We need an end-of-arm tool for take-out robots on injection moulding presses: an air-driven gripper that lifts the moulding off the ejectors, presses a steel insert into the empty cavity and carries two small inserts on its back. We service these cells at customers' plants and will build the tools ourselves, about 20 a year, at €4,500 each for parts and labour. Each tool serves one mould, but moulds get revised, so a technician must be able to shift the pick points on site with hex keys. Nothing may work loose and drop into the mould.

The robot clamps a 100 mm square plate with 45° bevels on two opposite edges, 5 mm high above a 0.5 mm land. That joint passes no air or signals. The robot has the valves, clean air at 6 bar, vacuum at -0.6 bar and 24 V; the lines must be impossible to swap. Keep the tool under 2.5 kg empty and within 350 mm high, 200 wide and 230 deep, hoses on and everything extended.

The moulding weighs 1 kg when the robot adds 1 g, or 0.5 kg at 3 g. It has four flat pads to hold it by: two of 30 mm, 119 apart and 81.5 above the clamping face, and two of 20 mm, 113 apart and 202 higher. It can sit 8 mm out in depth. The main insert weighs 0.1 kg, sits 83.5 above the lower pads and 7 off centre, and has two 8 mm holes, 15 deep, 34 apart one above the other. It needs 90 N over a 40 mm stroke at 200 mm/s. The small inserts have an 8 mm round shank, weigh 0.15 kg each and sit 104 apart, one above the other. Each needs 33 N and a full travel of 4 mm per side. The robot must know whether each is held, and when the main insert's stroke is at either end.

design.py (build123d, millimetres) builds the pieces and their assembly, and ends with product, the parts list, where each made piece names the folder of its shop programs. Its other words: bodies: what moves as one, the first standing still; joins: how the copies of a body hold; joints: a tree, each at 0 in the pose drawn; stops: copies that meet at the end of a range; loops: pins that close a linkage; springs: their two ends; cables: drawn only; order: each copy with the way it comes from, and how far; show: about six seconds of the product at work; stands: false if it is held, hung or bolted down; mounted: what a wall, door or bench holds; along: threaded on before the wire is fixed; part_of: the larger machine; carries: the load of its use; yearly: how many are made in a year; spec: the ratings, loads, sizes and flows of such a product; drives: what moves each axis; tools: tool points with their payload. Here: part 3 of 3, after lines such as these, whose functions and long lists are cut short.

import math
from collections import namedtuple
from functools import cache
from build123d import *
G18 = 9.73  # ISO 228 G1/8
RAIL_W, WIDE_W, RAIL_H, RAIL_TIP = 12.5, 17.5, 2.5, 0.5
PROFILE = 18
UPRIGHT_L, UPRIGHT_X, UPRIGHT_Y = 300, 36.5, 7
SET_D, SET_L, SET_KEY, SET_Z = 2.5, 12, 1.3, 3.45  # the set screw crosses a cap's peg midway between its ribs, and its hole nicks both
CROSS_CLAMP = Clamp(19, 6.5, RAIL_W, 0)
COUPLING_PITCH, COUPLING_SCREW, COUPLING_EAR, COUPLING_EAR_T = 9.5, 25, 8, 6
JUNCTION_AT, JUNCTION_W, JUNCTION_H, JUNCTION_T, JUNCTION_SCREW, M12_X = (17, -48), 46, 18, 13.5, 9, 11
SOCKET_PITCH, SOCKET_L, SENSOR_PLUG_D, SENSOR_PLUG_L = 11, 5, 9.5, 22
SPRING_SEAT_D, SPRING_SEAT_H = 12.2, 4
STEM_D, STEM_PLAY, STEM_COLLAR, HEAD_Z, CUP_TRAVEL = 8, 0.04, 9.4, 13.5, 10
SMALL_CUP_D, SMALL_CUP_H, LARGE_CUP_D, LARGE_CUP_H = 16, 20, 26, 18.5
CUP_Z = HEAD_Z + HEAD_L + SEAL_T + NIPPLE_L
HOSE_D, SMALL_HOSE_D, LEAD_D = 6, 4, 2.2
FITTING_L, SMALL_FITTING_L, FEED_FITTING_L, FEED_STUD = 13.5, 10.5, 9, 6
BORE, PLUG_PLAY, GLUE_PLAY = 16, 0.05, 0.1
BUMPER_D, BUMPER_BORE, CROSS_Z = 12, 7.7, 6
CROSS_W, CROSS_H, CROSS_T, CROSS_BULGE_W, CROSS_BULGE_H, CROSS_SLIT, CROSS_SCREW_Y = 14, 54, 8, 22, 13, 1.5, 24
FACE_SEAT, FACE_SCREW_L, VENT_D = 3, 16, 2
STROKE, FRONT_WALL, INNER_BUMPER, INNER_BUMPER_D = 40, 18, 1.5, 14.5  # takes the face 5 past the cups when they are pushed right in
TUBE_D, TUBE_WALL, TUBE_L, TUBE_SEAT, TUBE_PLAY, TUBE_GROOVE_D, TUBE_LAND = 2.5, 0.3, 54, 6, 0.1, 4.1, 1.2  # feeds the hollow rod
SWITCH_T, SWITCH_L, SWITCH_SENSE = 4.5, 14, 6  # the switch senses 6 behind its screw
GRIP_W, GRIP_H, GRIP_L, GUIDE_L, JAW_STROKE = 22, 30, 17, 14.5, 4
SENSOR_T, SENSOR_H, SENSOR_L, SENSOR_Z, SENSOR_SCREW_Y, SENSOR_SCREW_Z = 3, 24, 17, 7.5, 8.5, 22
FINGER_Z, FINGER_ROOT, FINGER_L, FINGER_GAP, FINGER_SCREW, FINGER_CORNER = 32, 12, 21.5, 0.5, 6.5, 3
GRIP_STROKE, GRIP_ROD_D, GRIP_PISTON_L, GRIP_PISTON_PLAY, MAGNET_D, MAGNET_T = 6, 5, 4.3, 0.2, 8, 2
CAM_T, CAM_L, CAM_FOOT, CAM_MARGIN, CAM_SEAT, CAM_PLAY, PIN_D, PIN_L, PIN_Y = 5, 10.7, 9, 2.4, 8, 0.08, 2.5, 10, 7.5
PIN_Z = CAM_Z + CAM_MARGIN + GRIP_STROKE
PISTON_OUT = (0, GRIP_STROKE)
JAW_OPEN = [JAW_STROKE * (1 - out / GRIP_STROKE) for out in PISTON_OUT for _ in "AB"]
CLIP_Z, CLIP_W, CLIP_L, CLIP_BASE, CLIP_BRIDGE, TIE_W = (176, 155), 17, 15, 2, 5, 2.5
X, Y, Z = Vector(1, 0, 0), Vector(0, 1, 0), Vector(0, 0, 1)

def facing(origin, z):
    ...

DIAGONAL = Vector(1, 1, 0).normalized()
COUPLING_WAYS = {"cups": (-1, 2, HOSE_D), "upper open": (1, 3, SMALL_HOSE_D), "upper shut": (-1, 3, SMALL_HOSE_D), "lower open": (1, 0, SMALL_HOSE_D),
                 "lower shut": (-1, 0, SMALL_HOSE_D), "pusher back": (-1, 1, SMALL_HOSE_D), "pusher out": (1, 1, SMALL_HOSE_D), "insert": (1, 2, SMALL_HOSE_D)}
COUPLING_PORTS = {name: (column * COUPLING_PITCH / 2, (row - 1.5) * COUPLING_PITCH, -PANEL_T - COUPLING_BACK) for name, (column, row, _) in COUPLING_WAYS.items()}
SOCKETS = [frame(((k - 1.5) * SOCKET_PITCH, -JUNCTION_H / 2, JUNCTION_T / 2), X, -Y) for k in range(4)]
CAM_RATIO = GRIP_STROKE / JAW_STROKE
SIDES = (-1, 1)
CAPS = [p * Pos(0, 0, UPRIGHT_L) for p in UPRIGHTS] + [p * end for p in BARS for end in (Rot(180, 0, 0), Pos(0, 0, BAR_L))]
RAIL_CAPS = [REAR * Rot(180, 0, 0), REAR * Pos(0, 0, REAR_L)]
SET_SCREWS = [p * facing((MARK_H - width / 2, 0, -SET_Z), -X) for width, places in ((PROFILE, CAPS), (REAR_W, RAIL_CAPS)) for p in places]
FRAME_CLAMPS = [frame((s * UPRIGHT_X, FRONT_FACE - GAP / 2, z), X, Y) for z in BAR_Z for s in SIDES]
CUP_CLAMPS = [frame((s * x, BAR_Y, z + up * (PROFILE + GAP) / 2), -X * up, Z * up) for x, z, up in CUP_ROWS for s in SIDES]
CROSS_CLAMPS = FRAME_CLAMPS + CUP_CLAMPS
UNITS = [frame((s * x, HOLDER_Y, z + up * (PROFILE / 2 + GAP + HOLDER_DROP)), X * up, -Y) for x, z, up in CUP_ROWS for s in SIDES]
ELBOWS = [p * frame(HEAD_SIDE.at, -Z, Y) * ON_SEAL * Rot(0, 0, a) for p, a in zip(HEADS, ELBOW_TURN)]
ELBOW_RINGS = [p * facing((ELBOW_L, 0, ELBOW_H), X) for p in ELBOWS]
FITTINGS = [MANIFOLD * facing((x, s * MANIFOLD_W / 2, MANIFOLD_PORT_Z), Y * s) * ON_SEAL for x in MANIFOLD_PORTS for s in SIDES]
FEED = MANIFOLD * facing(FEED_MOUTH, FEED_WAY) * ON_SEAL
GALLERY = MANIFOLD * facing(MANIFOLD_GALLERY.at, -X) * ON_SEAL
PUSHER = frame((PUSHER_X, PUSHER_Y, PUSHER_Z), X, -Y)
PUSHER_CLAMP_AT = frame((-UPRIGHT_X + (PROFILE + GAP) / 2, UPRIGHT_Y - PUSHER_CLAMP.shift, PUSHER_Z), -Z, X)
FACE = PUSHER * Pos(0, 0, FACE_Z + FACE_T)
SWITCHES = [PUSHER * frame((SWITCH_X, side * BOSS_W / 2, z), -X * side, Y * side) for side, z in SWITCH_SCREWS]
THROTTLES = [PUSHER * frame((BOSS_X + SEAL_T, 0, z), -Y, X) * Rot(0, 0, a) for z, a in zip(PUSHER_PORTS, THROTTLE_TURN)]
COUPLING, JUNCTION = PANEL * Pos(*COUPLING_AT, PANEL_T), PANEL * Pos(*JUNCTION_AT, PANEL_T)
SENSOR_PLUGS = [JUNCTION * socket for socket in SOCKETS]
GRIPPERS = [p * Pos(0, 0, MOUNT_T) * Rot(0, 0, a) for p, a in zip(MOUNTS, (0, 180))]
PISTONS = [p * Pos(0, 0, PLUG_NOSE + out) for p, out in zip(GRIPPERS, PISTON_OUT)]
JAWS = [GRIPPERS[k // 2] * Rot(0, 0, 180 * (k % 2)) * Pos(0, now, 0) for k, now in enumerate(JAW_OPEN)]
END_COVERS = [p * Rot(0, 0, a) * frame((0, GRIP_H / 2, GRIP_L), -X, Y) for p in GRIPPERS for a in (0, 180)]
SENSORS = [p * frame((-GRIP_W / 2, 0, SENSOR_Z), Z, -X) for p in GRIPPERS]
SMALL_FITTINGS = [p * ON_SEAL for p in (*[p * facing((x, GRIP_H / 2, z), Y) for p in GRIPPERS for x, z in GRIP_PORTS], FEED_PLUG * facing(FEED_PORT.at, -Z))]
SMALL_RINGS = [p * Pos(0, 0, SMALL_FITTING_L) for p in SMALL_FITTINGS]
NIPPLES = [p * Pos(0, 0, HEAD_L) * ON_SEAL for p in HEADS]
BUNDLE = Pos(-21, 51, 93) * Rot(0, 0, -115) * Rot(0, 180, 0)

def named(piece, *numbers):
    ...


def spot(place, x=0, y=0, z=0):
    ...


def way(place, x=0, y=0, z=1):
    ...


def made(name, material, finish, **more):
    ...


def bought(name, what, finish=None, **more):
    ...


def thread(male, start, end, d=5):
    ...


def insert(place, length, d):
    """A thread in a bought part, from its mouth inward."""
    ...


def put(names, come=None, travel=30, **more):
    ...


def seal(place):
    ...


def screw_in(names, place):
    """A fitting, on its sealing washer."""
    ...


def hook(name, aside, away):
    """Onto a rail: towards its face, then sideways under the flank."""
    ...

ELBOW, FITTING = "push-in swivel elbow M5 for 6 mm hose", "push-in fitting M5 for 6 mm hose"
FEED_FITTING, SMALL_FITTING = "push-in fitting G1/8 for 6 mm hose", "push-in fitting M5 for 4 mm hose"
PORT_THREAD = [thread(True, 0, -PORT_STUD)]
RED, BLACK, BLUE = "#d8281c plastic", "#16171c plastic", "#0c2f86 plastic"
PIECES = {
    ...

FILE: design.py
    **made("End cover", "steel DC01", "blackened steel"),
    **{k: v for name, size in (("Gusset screw", "M4x18"), ("Cross clamp screw", "M4x14"), ("Pusher clamp screw", "M4x20"), ("Rail clamp screw", "M4x25"), ("Manifold screw", "M4x12"),
                               ("Jaw screw", "M4x16"), ("Finger screw", "M4x10"), ("Plate screw", "M4x10"), ("Junction screw", "M3x8"), ("Cover screw", "M3x10"), ("Pinch screw", "M3x16"),
                               ("Switch screw", "M2.5x8"), ("Gripper bolt", "M2.5x25"), ("Cam screw", "M2.5x10"), ("End cover screw", "M2x4"), ("Sensor screw", "M2x5"))
       for k, v in bought(name, "ISO4762 " + size, "zinc steel").items()},
    **bought("Face screw", "vented countersunk screw M5 x 16, 2 mm bore, A2", "stainless steel", material="stainless steel 304", grams=2.5, threads=[thread(True, -3.1, -FACE_SCREW_L)]),
    **bought("Gallery plug", "blanking plug M5", "nickel", material="brass", grams=1.2, threads=PORT_THREAD),
    **bought("Lock nut", "ISO4035 M5", "stainless steel"),
    **bought("Set screw", "set screw M2.5 x 12, flat point", "zinc steel", material="steel", grams=0.4, threads=[thread(True, 0, -SET_L, SET_D)]),
    **bought("Key pin", "flanged dowel pin 2.5 m6 x 5, head 4 x 0.8", "steel", material="stainless steel 304", grams=0.3),
    **bought("Gripper dowel", "ISO2338 2.5x6"),
    **bought("Jaw pin", "hardened dowel pin ISO 8734 2.5 x 10", "steel", material="bearing steel 100Cr6", grams=0.4),
    **bought("Stem clip", "DIN6799 6"),
    **bought("Piston seal", "ORING 13.5x1.5"),
    **bought("Plug seal", "ORING 14.5x1"),
    **bought("Gland seal", "ORING 10.5x1"),
    **bought("Pusher rod seal", "ORING 8x1.5"),
    **bought("Gripper rod seal", "ORING 5x1.5"),
    **bought("Tube seal", "ORING 2.5x1"),
    **bought("Face seal", "ORING 16x1.5"),
    **bought("Gripper magnet", "MAGNET 8x2"),
    **bought("Pusher magnet", "ring magnet 15 x 9 x 3, NdFeB", "nickel", material="steel", grams=2.5),
    **bought("Stem bush", "flanged bush 8 x 10 x 6, flange 12 x 1, oiled bronze", "bronze", material="sintered bronze", grams=1.4),
    **bought("Ball bushing", "linear ball bearing LM8UU", "steel", material="bearing steel 100Cr6", grams=13),
    **bought("Short bushing", "linear ball bearing LM8SUU", "steel", material="bearing steel 100Cr6", grams=11),
    **bought("Port seal", "NBR sealing washer M5, 0.6 thick", "black rubber", material="rubber NBR", grams=0.02),
    **bought("Feed seal", "NBR sealing washer G1/8, 0.6 thick", "black rubber", material="rubber NBR", grams=0.03),
    **bought("Bumper", "polyurethane buffer ring 12 x 4 for an 8 mm rod", "#d9b36a rubber", material="TPU", grams=0.3),
    **bought("Inner bumper", "polyurethane buffer ring 14.5 x 1.5 for an 8 mm rod", "#d9b36a rubber", material="TPU", grams=0.2),
    **bought("End cap", "ribbed profile end cap 18 x 18, peg drilled 2.9 on one side", RED, material="LDPE", grams=0.9),
    **bought("Rail cap", "ribbed profile end cap 30 x 12, peg drilled 2.9 on one side", RED, material="LDPE", grams=0.9),
    **bought("Small cup", "bellows suction cup 16 mm, 1.5 folds", BLUE, material="TPU", grams=1.6),
    **bought("Large cup", "bellows suction cup 26 mm, 2.5 folds", BLUE, material="TPU", grams=2.8),
    **bought("Elbow base", ELBOW, "nickel", material="brass", grams=6, threads=PORT_THREAD),
    **bought("Elbow", ELBOW, BLACK, material="PBT-GF30", grams=3.5),
    **bought("Elbow ring", ELBOW, RED, material="acetal (POM)", grams=0.3),
    **bought("Fitting", FITTING, "nickel", material="brass", grams=6, threads=PORT_THREAD),
    **bought("Fitting ring", FITTING, RED, material="acetal (POM)", grams=0.3),
    **bought("Feed fitting", FEED_FITTING, "nickel", material="brass", grams=8, threads=[thread(True, 0, -FEED_STUD, G18)]),
    **bought("Feed ring", FEED_FITTING, RED, material="acetal (POM)", grams=0.3),
    **bought("Small fitting", SMALL_FITTING, "nickel", material="brass", grams=2.5, threads=PORT_THREAD),
    **bought("Small ring", SMALL_FITTING, "white plastic", material="acetal (POM)", grams=0.15),
    **bought("Throttle", "exhaust throttle elbow M5 for 4 mm hose", "nickel", material="brass", grams=5, threads=PORT_THREAD),
    **bought("Pusher switch", "magnetic cylinder switch 24 V PNP, 10 mA", BLACK, material="PA6", grams=2),
    # A gripper's switch can't be slid: it is taught with an insert in the fingers, and is off when they are open or shut empty
    **bought("Gripper switch", "flat magnetic gripper switch, teach-in, 2 to 20 mT, 24 V PNP, 10 mA", BLACK, material="PA6", grams=3),
    **bought("Sensor plug", "M8 plug, three poles, moulded on a switch's lead", BLACK, material="PA6", grams=3, threads=[thread(True, 0, -SOCKET_L, 8)]),
    **bought("Junction box", "sensor junction box 24 V, four M8 sockets and an M12 plug", BLACK, material="PBT-GF30", grams=24,
             threads=[*[insert(p, SOCKET_L + 1.5, 8) for p in SOCKETS], *[insert(facing((s * JUNCTION_SCREW, 0, 0), -Z), 6.5, 3) for s in SIDES]]),
    **bought("Coupling", "keyed multi-coupling for seven 4 mm hoses and one of 6 mm, tool half", BLACK, material="PBT-GF30", grams=20,
             threads=[insert(facing((0, s * COUPLING_SCREW, 0), -Z), COUPLING_EAR_T, 3) for s in SIDES]),
    **bought("Hose clip", "clip-on cable tie mount for 12.5 mm rail", "#3a2420 plastic", material="PA6", grams=0.9),
    **bought("Cable tie", "cable tie 2.5 mm", "#76696a plastic", material="PA6", grams=0.2, flexible=True),
    **bought("Bundle tie", "black cable tie 2.5 mm", BLACK, material="PA6", grams=0.2, flexible=True),
}

CUPS = named("Small cup", 1, 2) + named("Large cup", 1, 2)
PLUNGERS = ["upper left plunger", "upper right plunger", "lower left plunger", "lower right plunger"]
HANDS = ["upper gripper", "lower gripper"]
JAW_NAMES = [f"{hand} jaw {k}" for hand in HANDS for k in "AB"]

BODIES = {
    "frame": [],
    **{name: [f"{piece}-{k}" for piece in ("Stem", "Stem clip", "Cup head", "Lock nut", "Cup nipple", "Elbow base", "Elbow", "Elbow ring")] + [CUPS[k - 1], seal(ELBOWS[k - 1]), seal(NIPPLES[k - 1])] for k, name in enumerate(PLUNGERS, 1)},
    "pusher": ["Pusher piston-1", "Piston rod-1", "Inner bumper-1", "Pusher magnet-1", "Piston seal-3", "Tube seal-1", "Cross plate-1", "Round face-1", "Face seal-1", "Face screw-1",
               *named("Guide rod", 1, 2), *named("Bumper", 1, 2), *named("Pinch screw", 1, 2)],
    **{name: [f"{piece}-{k}" for piece in ("Gripper piston", "Piston seal", "Gripper magnet", "Wedge cam", "Cam screw")] for k, name in enumerate(HANDS, 1)},
    **{name: [f"{piece}-{k}" for piece in ("Base jaw", "Jaw pin", "Finger", "Finger screw")] for k, name in enumerate(JAW_NAMES, 1)},
}

CLAMPED = ([(f"Upright-{u}", f"Crossbar-{b}") for b in (1, 2) for u in (1, 2)] + [(f"Crossbar-{(k + 1) // 2}", f"Cup holder-{k}") for k in (1, 2, 3, 4)])
# Torques: gusset screws 0.8 N m, the other M4 screws of clamps and jaws 1.2 N m, the pusher's piston on its hollow rod 1.5 N m; all screws and studs take medium threadlocker,
# which also seals the threads at both ends of the hollow rod
JOINS = [
    *[[f"{plate}-{k}", held, "clamp"] for k in (1, 2) for plate in ("Gusset", "Tapped gusset") for held in ("Base plate-1", f"Upright-{k}")],
    *[[f"{half}-{k}", held, "clamp"] for k, pair in enumerate(CLAMPED, 1) for half in ("Cross clamp", "Cross clamp nut") for held in pair],
    *[[half, held, "clamp"] for half in ("Pusher clamp-1", "Pusher clamp nut-1") for held in ("Upright-1", "Pusher body-1")],
    *[[half, held, "clamp"] for half in ("Rail clamp-1", "Rail clamp nut-1") for held in ("Upright-1", "Rear rail-1")],
    *[[half, "Crossbar-1", "clamp"] for half in ("Manifold-1", "Manifold jaw-1")],
    *[[half, "Rear rail-1", "clamp"] for half in ("Distributor-1", "Distributor jaw-1", *named("Gripper mount", 1, 2), *named("Mount jaw", 1, 2))],
    *[["Cross plate-1", f"Guide rod-{k}", "clamp"] for k in (1, 2)],
    *[[f"Hose clip-{k}", f"Upright-{k}", "clamp"] for k in (1, 2)],
    *[[f"Cable tie-{k}", f"Hose clip-{k}", "tie"] for k in (1, 2)],
    *[[f"End cap-{k}", profile, "press"] for k, profile in enumerate(named("Upright", 1, 2) + named("Crossbar", 1, 1, 2, 2), 1)],
    *[[f"Rail cap-{k}", "Rear rail-1", "press"] for k in (1, 2)],
    *[[f"Stem bush-{k}", f"Cup holder-{(k + 1) // 2}", "press"] for k in range(1, 9)],
    *[[f"Key pin-{k}", f"Cup holder-{k}", "press"] for k in (1, 2, 3, 4)],
    *[[f"Stem clip-{k}", f"Stem-{k}", "snap"] for k in (1, 2, 3, 4)],
    *[[cup, f"Cup nipple-{k}", "press"] for k, cup in enumerate(CUPS, 1)],
    *[[f"Stop ring-{k}", "Pusher body-1", "press"] for k in (1, 2)],
    *[[f"Bumper-{k}", f"Guide rod-{k}", "press"] for k in (1, 2)],
    ["Inner bumper-1", "Piston rod-1", "press"], ["Rod gland-1", "Pusher body-1", "press"],
    ["Pusher magnet-1", "Pusher piston-1", "glue"], ["Feed tube-1", "Feed plug-1", "glue"], ["Face seal-1", "Round face-1", "press"],
    *[[f"Gripper gland-{k}", f"Gripper body-{k}", "glue"] for k in (1, 2)],
    *[[f"Gripper dowel-{k}", f"Gripper body-{(k + 1) // 2}", "press"] for k in (1, 2, 3, 4)],
    *[[f"Gripper magnet-{k}", f"Gripper piston-{k}", "glue"] for k in (1, 2)],
    *[[f"Jaw pin-{k}", f"Base jaw-{k}", "glue"] for k in (1, 2, 3, 4)],
]

JOINTS = [
    *[{"name": name, "type": "slide", "on": "frame", "moves": name, "at": spot(p), "axis": [0, 1, 0], "range": [0, CUP_TRAVEL]} for name, p in zip(PLUNGERS, UNITS)],
    {"name": "pusher", "type": "slide", "on": "frame", "moves": "pusher", "at": spot(PUSHER), "axis": [0, -1, 0], "range": [0, STROKE]},
    *[{"name": name, "type": "slide", "on": "frame", "moves": name, "at": spot(p), "axis": [0, 1, 0], "range": [-out, GRIP_STROKE - out]} for name, p, out in zip(HANDS, PISTONS, PISTON_OUT)],
    *[{"name": name, "type": "slide", "on": "frame", "moves": name, "at": spot(p, 0, PIN_Y, PIN_Z), "axis": way(p, 0, 1, 0), "range": [-now, JAW_STROKE - now]}
      for name, p, now in zip(JAW_NAMES, JAWS, JAW_OPEN)],
]
STOPS = [
    *[{"joint": name, "at": at, "between": [f"{piece}-{k}", f"Stem bush-{2 * k - front}"]} for k, name in enumerate(PLUNGERS, 1) for at, piece, front in ((0, "Stem clip", 0), (CUP_TRAVEL, "Stem", 1))],
    {"joint": "pusher", "at": 0, "between": ["Bumper-1", "Stop ring-1"]},
    {"joint": "pusher", "at": STROKE, "between": ["Inner bumper-1", "Pusher body-1"]},
    *[{"joint": name, "at": at - out, "between": [f"Gripper piston-{k}", f"{end}-{k}"]} for k, (name, out) in enumerate(zip(HANDS, PISTON_OUT), 1)
      for at, end in ((0, "Cylinder plug"), (GRIP_STROKE, "Gripper gland"))],
]

def hose(d, finish, body, start, bends, end, depths=(0,)):
    """From a mouth on this body to one on the frame; depths are its straight ends inside the fittings."""
    points = [["frame", list(at), [round(v, 3) for v in Vector(heading).normalized()]] for at, heading in bends]
    return {"d": d, "finish": finish, "through": [*[[body, spot(start, 0, 0, -k), way(start)] for k in reversed(depths)], *points,
                                                  *[["frame", spot(end, 0, 0, -k), way(end, 0, 0, -1)] for k in depths]]}


HOSE_X = UPRIGHT_X + PROFILE / 2 + CLIP_BRIDGE + HOSE_D / 2 + 0.6
VACUUM_WAYS = [  # the lower two pass behind the tails of their stems when these are pushed right in
    [((-84, -8.5, 289), (0.1, 0.7, -1)), ((-73.5, -1, 258.5), (0.9, -0.2, -1)), ((-49.5, -8.5, 244), (1, -0.25, -0.3))],
    [((71, -1, 298), (-0.05, 1, -0.9)), ((67.5, 6.5, 262.5), (-0.4, -0.25, -1)), ((48, -11.5, 245.5), (-1, -0.7, -0.2))],
    [((-50.5, 1, 70.5), (0, 1, 0.6)), ((-57, 15, 104), (-0.15, 0.05, 1)), ((-59, 15, 142), (0.15, -0.1, 1)), ((-HOSE_X, UPRIGHT_Y, CLIP_Z[0]), (0, -0.4, 1)), ((-48.5, -8.5, 214.5), (0.55, -0.55, 1))],
    [((60.5, 10.5, 75), (0, 0.55, 1)), ((58, 16, 110), (-0.1, -0.05, 1)), ((HOSE_X, UPRIGHT_Y + 1.5, CLIP_Z[1]), (0.25, 0.1, 1)), ((82, 7, 198.5), (0.4, -0.3, 1)), ((61.5, -16.5, 234.5), (-1, -0.35, 0.1))],
]
AIR_WAYS = {  # behind the frame
    "upper shut": [((-30, 56.5, 288.5), (1, -0.2, 1)), ((-23, 55.5, 291.5), (1, -0.15, 0)), ((-8, 53.5, 281.5), (0.45, -0.05, -1)), ((-13, 56, 245), (-0.2, 0.2, -1)), ((-10, 64, 225.5), (0.75, 0.6, -1))],
    "upper open": [((-32.5, 65, 288.5), (0.95, -0.3, 1)), ((-25.5, 62.5, 291.5), (1, -0.35, 0)), ((-9, 58, 278), (0.25, 0, -1)), ((-11, 65.5, 245.5), (-0.15, 0.4, -1)), ((-8, 75.5, 224), (0.9, 0.45, -1))],
    "lower shut": [((-31.5, 56.5, 100.5), (0.65, -0.45, -1)), (spot(BUNDLE, 0, 0, -SMALL_HOSE_D / 2), way(BUNDLE, 0, 1, 0)),
                   ((-2.5, 59.5, 154), (-0.85, 1, 0.55)), ((-8, 64, 157), (-1, 0.55, 0.55)), ((-16, 69.5, 173), (0.1, 0.05, 1))],
    "lower open": [((-30, 58.5, 95), (0.65, -1, -1)), (spot(BUNDLE, 0, 0, SMALL_HOSE_D / 2), way(BUNDLE, 0, 1, 0)),
                   ((7, 60.5, 113), (-0.1, 0.5, 1)), ((-7, 77, 138.5), (-0.55, 0.4, 1)), ((-16, 79.5, 172), (0.2, -0.1, 1))],
    "insert": [((-8.5, 83, 172.5), (-0.2, 0.6, 1)), ((-9.5, 80, 203), (0.7, -0.35, 1))],
    "pusher back": [((3, 32, 142), (-0.6, 1, -0.35)), ((-12.5, 53, 143), (-0.85, 1, 0.65)), ((-20.5, 62, 153.5), (-0.4, 0.55, 1)), ((-20, 69, 183.5), (0.45, 0.05, 1))],
    "pusher out": [((1, 57, 130), (-1, 0.95, -0.3)), ((-17.5, 73.5, 140), (-0.55, 0.5, 1)), ((-12, 76.5, 193.5), (1, 0.05, 1))],
    "cups": [((-21, 62.5, 235), (0, 0.65, -1)), ((-14.5, 68.5, 218.5), (0.8, 0.05, -1))],
}
AIR_MOUTHS = [*SMALL_RINGS, *[p * facing((14, 0, 4.5), X) for p in THROTTLES], FEED * Pos(0, 0, FEED_FITTING_L)]
LEAD_OUTLETS = [*[p * facing((0, 3 - SWITCH_L, SWITCH_T / 2), -Y) for p in SWITCHES],
                SENSORS[1] * facing((11, SENSOR_H / 2, SENSOR_T - 1.1), Y), SENSORS[0] * facing((8, -SENSOR_H / 2, SENSOR_T / 2), -Y)]
LEAD_WAYS = [
    [((14, 22.5, 172), (1, 0.9, -1)), ((27, 27, 145.5), (0.2, -0.05, -1)), ((21, 45, 109.5), (-0.5, 1, 0))],
    [((2.5, 60.5, 149), (-0.6, 1, -0.65)), ((-9, 77, 115), (0.55, -0.1, -1)), ((5.5, 72, 108.5), (1, -0.45, 0.25))],
    [((-47.5, 71.5, 131), (0.9, 0, -1)), ((-42, 71.5, 128.5), (1, 0, -0.05)), ((-12, 79, 112.5), (1, 0.1, -0.5)), ((7, 79, 111), (1, -0.05, 0.45))],
    [((-17, 77.5, 202.5), (0.25, 0.25, -1)), ((-17, 84.5, 163), (-0.2, 0.1, -1)), ((0, 88, 110), (1, 0.1, -0.1))],
]
# Supplies, all from the robot, whose valves, ejectors and stop circuit serve the tool. Its one bundle ends in the other half of the coupling and in an M12 socket:
#   vacuum, -0.6 bar: coupling > 6 mm hose > feed fitting > manifold > four 6 mm hoses > elbows > heads > cups
#   vacuum, -0.6 bar, or blow-off air: coupling > 4 mm hose > feed plug > feed tube > hollow rod > face screw > insert
#   air, 6 bar, pusher out and back: coupling > two 4 mm hoses > throttles
#   air, 6 bar, grippers open and shut: coupling > four 4 mm hoses, two for each gripper
#   24 V, 40 mA: M12 plug of the junction box > four M8 plugs and three-core leads > two pusher switches, two gripper switches; their signals go back the same way
CABLES = [
    *[hose(HOSE_D, "#8b908c plastic", body, ring, bends, fitting * Pos(0, 0, FITTING_L), (0, 10))
      for body, ring, bends, fitting in zip(PLUNGERS, ELBOW_RINGS, VACUUM_WAYS, FITTINGS)],
    *[hose(COUPLING_WAYS[name][2], "#8b908c plastic" if name == "cups" else "#dcdfda plastic", "frame", mouth, bends, COUPLING * facing(COUPLING_PORTS[name], -Z), (0, 6))
      for mouth, (name, bends) in zip(AIR_MOUTHS, AIR_WAYS.items())],
    *[hose(LEAD_D, "black rubber", "frame", start, bends, plug * Pos(0, 0, SENSOR_PLUG_L)) for start, bends, plug in zip(LEAD_OUTLETS, LEAD_WAYS, SENSOR_PLUGS)],
]


def fitting_steps(numbers):
    return [step for k in numbers for step in screw_in([f"Small fitting-{k}", f"Small ring-{k}"], SMALL_FITTINGS[k - 1])]


def close_clamp(k):
    diagonal = way(CROSS_CLAMPS[k - 1], *DIAGONAL)
    return [{"put": [f"{piece}-{k}"], "path": [[CROSS_CLAMP.size * 1.35 * v for v in diagonal], [0, -45, 0]]} if k <= len(FRAME_CLAMPS) else put(f"{piece}-{k}", diagonal, 20)
            for piece in ("Cross clamp", "Cross clamp screw")]


def bar_steps(k):
    return [put(named("Cross clamp nut", 2 * k - 1, 2 * k), [-1, 0, 0], 20), hook(f"Crossbar-{k}", [0, 0, -RAIL_H], [0, -30, 0]), *close_clamp(2 * k - 1), *close_clamp(2 * k)]


def cup_unit_steps(k):
    p, front, back = UNITS[k - 1], [0, -1, 0], [0, 1, 0]
    return [
        {"group": f"plunger {k}", "steps": [
            put(f"Cup head-{k}"), put(f"Lock nut-{k}", back, 12), put(f"Stem-{k}", back, 10), *screw_in(f"Cup nipple-{k}", NIPPLES[k - 1]),
            *screw_in([f"Elbow base-{k}", f"Elbow-{k}", f"Elbow ring-{k}"], ELBOWS[k - 1]), put(CUPS[k - 1], front, 12)]},
        {"group": f"cup unit {k}", "steps": [
            put(f"Cup holder-{k}"), put(f"Stem bush-{2 * k - 1}", front, 12), put(f"Stem bush-{2 * k}", back, 8), put(f"Key pin-{k}", way(p, 0, -1, 0), 8),
            put(f"Plunger spring-{k}", front, 20), put(f"@plunger {k}", front, 50), put(f"Stem clip-{k}", way(p, 0, 1, 0), 12)]}]


def gripper_steps(k):
    p, front, back, jaws = GRIPPERS[k - 1], [0, 1, 0], [0, -1, 0], (2 * k - 1, 2 * k)
    shut = {f"Wedge cam-{k}": [0, GRIP_STROKE, 0], **{f"{piece}-{j}": way(JAWS[j - 1], 0, -JAW_STROKE, 0) for piece in ("Base jaw", "Jaw pin") for j in jaws}}  # lifts the cam out of its well
    return [
        {"group": f"piston {k}", "steps": [put(f"Gripper piston-{k}"), put(f"Gripper magnet-{k}", back, 5), put(f"Piston seal-{k}", back, 6)]},
        {"group": f"plug {k}", "steps": [put(f"Cylinder plug-{k}"), put(f"Plug seal-{k}", front, 5)]},
        {"group": f"jaws {k}", "steps": [put(f"Wedge cam-{k}"), *[step for j in jaws for step in (put(f"Base jaw-{j}", front, 20), put(f"Jaw pin-{j}", [1, 0, 0], 14))]]},
        {"group": f"head {k}", "steps": [put(f"@jaws {k}"), put(f"Gripper head-{k}", [0, 0, 1], 40, **({"aside": shut} if JAW_OPEN[2 * k - 1] else {}))]},
        {"group": f"gland {k}", "steps": [put(f"Gripper gland-{k}"), put(f"Gripper rod seal-{k}", front, 7)]},
        {"group": f"gripper {k}", "steps": [
            put(f"Gripper body-{k}"), put(f"Gripper dowel-{2 * k - 1}", back, 5), put(f"Gripper dowel-{2 * k}", front, 5), put(f"@gland {k}", back, 24), put(f"@piston {k}", back, 32),
            put(f"@head {k}", front, 15), put(f"Cam screw-{k}", front, 25), put(f"@plug {k}", back, 8), put(f"Gripper mount-{k}", back, 10), put(named("Gripper bolt", *range(4 * k - 3, 4 * k + 1)), back, 45),
            *[step for j in jaws for step in (put(f"End cover-{j}", way(END_COVERS[j - 1]), 10), put(named("End cover screw", 2 * j - 1, 2 * j), way(END_COVERS[j - 1]), 8),
                                              put(f"Finger-{j}", front, 20), put(f"Finger screw-{j}", way(JAWS[j - 1], 0, 1, 0), 14))],
            put(f"Gripper switch-{k}", way(p, -1, 0, 0), 10), put(named("Sensor screw", *jaws), way(p, -1, 0, 0), 10), *fitting_steps(jaws)]},
        hook(f"@gripper {k}", [RAIL_H, 0, 0], [0, 30, 0]), put(f"Mount jaw-{k}", [-1, 0, 0], 12), put(named("Jaw screw", *jaws), [-1, 0, 0], 20)]


PUSHER_DIAGONAL = way(PUSHER_CLAMP_AT, *DIAGONAL)
ORDER = [
    put("Base plate-1"),
    *[step for k, s in enumerate(SIDES, 1) for step in (
        put(f"Upright-{k}", [0, 0, 1]), put(f"Tapped gusset-{k}", [-s, 0, 0], 10), put(f"Gusset spacer-{k}", [s, 0, 0]), put(f"Gusset-{k}", [s, 0, 0]),
        put(named("Gusset screw", *range(6 * k - 5, 6 * k + 1)), [s, 0, 0], 20), put(f"Hose clip-{k}", [0, 0, 1], 170))],
    *bar_steps(2),
    {"group": "piston", "steps": [put("Pusher piston-1"), put("Tube seal-1", [0, 1, 0], 4), put("Piston seal-3", [0, 1, 0], 12), put("Pusher magnet-1", [0, 1, 0], 6)]},
    {"group": "pusher piston", "steps": [put("Piston rod-1"), put("Inner bumper-1", [0, -1, 0], 70), put("@piston", [0, 1, 0], 14)]},
    {"group": "pusher plug", "steps": [put("Feed plug-1"), *fitting_steps([5]), put("Plug seal-3", [0, -1, 0], 5), put("Feed tube-1", [0, -1, 0], 10)]},
    {"group": "gland", "steps": [put("Rod gland-1"), put("Gland seal-1", [0, 1, 0], 4), put("Pusher rod seal-1", [0, -1, 0], 7)]},
    {"group": "pusher", "steps": [
        put("Pusher body-1"), put(named("Short bushing", 1, 2), [0, -1, 0], 50), put(named("Ball bushing", 1, 2), [0, -1, 0], 32), put(named("Stop ring", 1, 2), [0, -1, 0], 6),
        put("@gland", [0, -1, 0], 14), put("@pusher piston", [0, 1, 0], 90), put("@pusher plug", [0, 1, 0], 60),
        put("Pusher cover-1", [0, 1, 0], 25), put(named("Cover screw", 1, 2, 3, 4), [0, 1, 0], 14),
        put(named("Guide rod", 1, 2), [0, -1, 0], 95), put(named("Bumper", 1, 2), [0, -1, 0]), put("Cross plate-1", [0, -1, 0]), put("Round face-1", [0, -1, 0], 20),
        put("Face screw-1", [0, -1, 0], 20), put("Face seal-1", [0, -1, 0], 20), put(named("Pinch screw", 1, 2), [1, 0, 0], 20),
        *[step for k, p in enumerate(SWITCHES, 1) for step in (put(f"Pusher switch-{k}", [1, 0, 0], 10), put(f"Switch screw-{k}", way(p), 25))],
        *screw_in("Throttle-1", THROTTLES[0]), *screw_in("Throttle-2", THROTTLES[1])]},
    put("Pusher clamp nut-1", [-v for v in PUSHER_DIAGONAL]), {"put": ["@pusher"], "path": [[0, 0, -RAIL_H], [RAIL_H + 3, 0, 0], [0, -130, 0]]},
    put("Pusher clamp-1", PUSHER_DIAGONAL), put("Pusher clamp screw-1", PUSHER_DIAGONAL, 24),
    *bar_steps(1),
    {"group": "manifold", "steps": [put("Manifold-1"), *screw_in("Gallery plug-1", GALLERY), *[step for k, p in enumerate(FITTINGS, 1) for step in screw_in([f"Fitting-{k}", f"Fitting ring-{k}"], p)],
                                    put("Feed seal-1", way(FEED), 5), put(["Feed fitting-1", "Feed ring-1"], way(FEED), 12)]},
    {"put": ["@manifold"], "path": [[0, 0, -RAIL_H], [0, 3, 0], [0, 0, -15], [0, -50, 0]]}, put("Manifold jaw-1", [0, 0, 1], 15), put("Manifold screw-1", [0, 0, 1], 16),
    put("Rail clamp nut-1", [0, 0, 1], 130), hook("Rear rail-1", [-RAIL_H, 0, 0], [0, 30, 0]), put("Rail clamp-1", [-1, 0, 0], 20), put(named("Rail clamp screw", 1, 2), [-1, 0, 0]),
    {"group": "distributor", "steps": [put("Coupling plate-1"), put("Junction box-1", [1, 0, 0], 10), put("Coupling-1", [1, 0, 0], 10), put(named("Junction screw", 1, 2, 3, 4), [-1, 0, 0], 12),
                                       put("Distributor-1", [-1, 0, 0], 10), put(named("Plate screw", 1, 2), [1, 0, 0], 14)]},
    hook("@distributor", [RAIL_H, 0, 0], [0, 30, 0]), put("Distributor jaw-1", [-1, 0, 0], 12), put("Jaw screw-5", [-1, 0, 0], 20),
    *gripper_steps(1), *gripper_steps(2), put(named("Sensor plug", 1, 2, 3, 4), [0, 0, -1], 12),
    *[step for k, p in enumerate(CUP_CLAMPS, 1) for step in (
        *cup_unit_steps(k), put(f"Cross clamp nut-{k + 4}", way(p, 0, -1, 0), 15), hook(f"@cup unit {k}", way(p, RAIL_H, 0, 0), way(p, 0, 0, 12)), *close_clamp(k + 4))],
    *[put(f"End cap-{k}", way(p), 10) for k, p in enumerate(CAPS, 1)],
    *[put(f"Rail cap-{k}", way(p), 10) for k, p in enumerate(RAIL_CAPS, 1)],
    *[put(f"Set screw-{k}", way(p), 14) for k, p in enumerate(SET_SCREWS, 1)],
    put(named("Cable tie", 1, 2) + ["Bundle tie-1"], in_place="tied"),
]

AIR, VACUUM = 0.6, 0.06  # N/mm2
GRIP_FORCE = 33  # a jaw, at the finger's seat; with friction 0.15 it gives 40
THRUST = round(0.9 * AIR * math.pi * BORE ** 2 / 4)  # outward, less seal friction; back, the pusher gives 81 and a gripper's piston 98
PUSHER_THRUST = round(THRUST * (1 - (TUBE_D / BORE) ** 2))
CUP_PULL = round(VACUUM * math.pi * 2 * (SMALL_CUP_D ** 2 + LARGE_CUP_D ** 2) / 4)
# The cups carry 1 kg across their axes with a factor of 2.2 on friction 0.5 while the robot adds no more than 1 g; at 3 g they carry 0.5 kg

product = {
    "name": "Pneumatic insertion and extraction gripper",
    "yearly": 20,
    "part_of": "take-out robot of an injection moulding press",
    "stands": False,
    "mounted": ["Base plate-1"],
    "pieces": PIECES,
    "bodies": BODIES,
    "joins": JOINS,
    "joints": JOINTS,
    "stops": STOPS,
    "loops": [{"between": [HANDS[k // 2], name], "type": "slot", "at": spot(p, 0, PIN_Y, PIN_Z), "axis": [1, 0, 0], "along": way(p, 0, 1, CAM_RATIO)} for k, (name, p) in enumerate(zip(JAW_NAMES, JAWS))],
    "springs": [{"copy": f"Plunger spring-{k}", "from": ["frame", spot(p, 0, 0, -SPRING_SEAT_H)], "to": [name, spot(p, 0, 0, HEAD_Z)]} for k, (name, p) in enumerate(zip(PLUNGERS, UNITS), 1)],
    "drives": [{"joint": "pusher", "by": ["Pusher body-1", "Pusher piston-1"], "rated": PUSHER_THRUST, "peak": PUSHER_THRUST, "speed": 200},
               *[{"joint": name, "by": [f"Gripper body-{k}", f"Gripper piston-{k}"], "rated": THRUST, "peak": THRUST, "speed": 80} for k, name in enumerate(HANDS, 1)]],
    "tools": [{"on": "Round face-1", "at": spot(PUSHER, 0, 0, CROSS_Z + CROSS_T), "payload_kg": 0.1},
              *[{"on": f"Finger-{2 * k + 1}", "at": spot(p, 0, 0, FINGER_Z + FINGER_L), "payload_kg": 0.15} for k, p in enumerate(GRIPPERS)]],
    "carries": [{"on": CUPS, "newtons": 20}, {"on": CUPS, "newtons": CUP_PULL, "way": [0, -1, 0]}],  # a moulding of 1 kg lifted at 1 g, and the most that the cups can pull
    "cables": CABLES,
    "order": ORDER,
    "show": [
        {"move": {"upper gripper": GRIP_STROKE, "lower gripper": -GRIP_STROKE}, "seconds": 0.7},
        {"move": {"lower gripper": 0}, "seconds": 0.6},
        {"move": {name: CUP_TRAVEL for name in PLUNGERS}, "seconds": 1},
        {"move": {name: 0 for name in PLUNGERS}, "seconds": 0.9},
        {"move": {"pusher": STROKE}, "seconds": 1},
        {"move": {"pusher": 0}, "seconds": 0.9},
        {"move": {"upper gripper": 0, "lower gripper": -GRIP_STROKE}, "seconds": 0.6},
        {"move": {"lower gripper": 0}, "seconds": 0.5},
    ],
    "spec": {
        "grams": 1600,
        "volts": 24,
        "work": [{"drive": "pusher", "by": "fluid", "out": "pusher", "travel": STROKE, "newtons": 90, "rated": PUSHER_THRUST},
                 *[{"drive": name, "by": "fluid", "out": f"{name} jaw A", "travel": JAW_STROKE, "newtons": GRIP_FORCE, "rated": THRUST / 2} for name in HANDS]],
        "loads": [{"on": "Round face-1", "newtons": THRUST, "way": [0, 1, 0]}, {"in": "Pusher body-1", "bar": 6}, *[{"in": piece, "bar": 6} for piece in ("Gripper body-1", "Gripper body-2", "Coupling-1")]],
        "flows": [*[{"of": "air", "bar": 0.6, "in": spot(p, 0, 0, FITTING_L - 4), "out": spot(FEED, 0, 0, FEED_FITTING_L - 4), "bore": 2} for p in FITTINGS],
                  *[{"of": "air", "bar": 0.6, "in": spot(p, 0, 0, CUP_Z + LARGE_CUP_H - 4), "out": spot(ring, 0, 0, -4), "bore": 1.8} for p, ring in zip(UNITS, ELBOW_RINGS)],
                  {"of": "air", "bar": 0.6, "in": spot(FACE, 0, 0, -3), "out": spot(SMALL_RINGS[4], 0, 0, -4), "bore": 1.5}],
    },
}
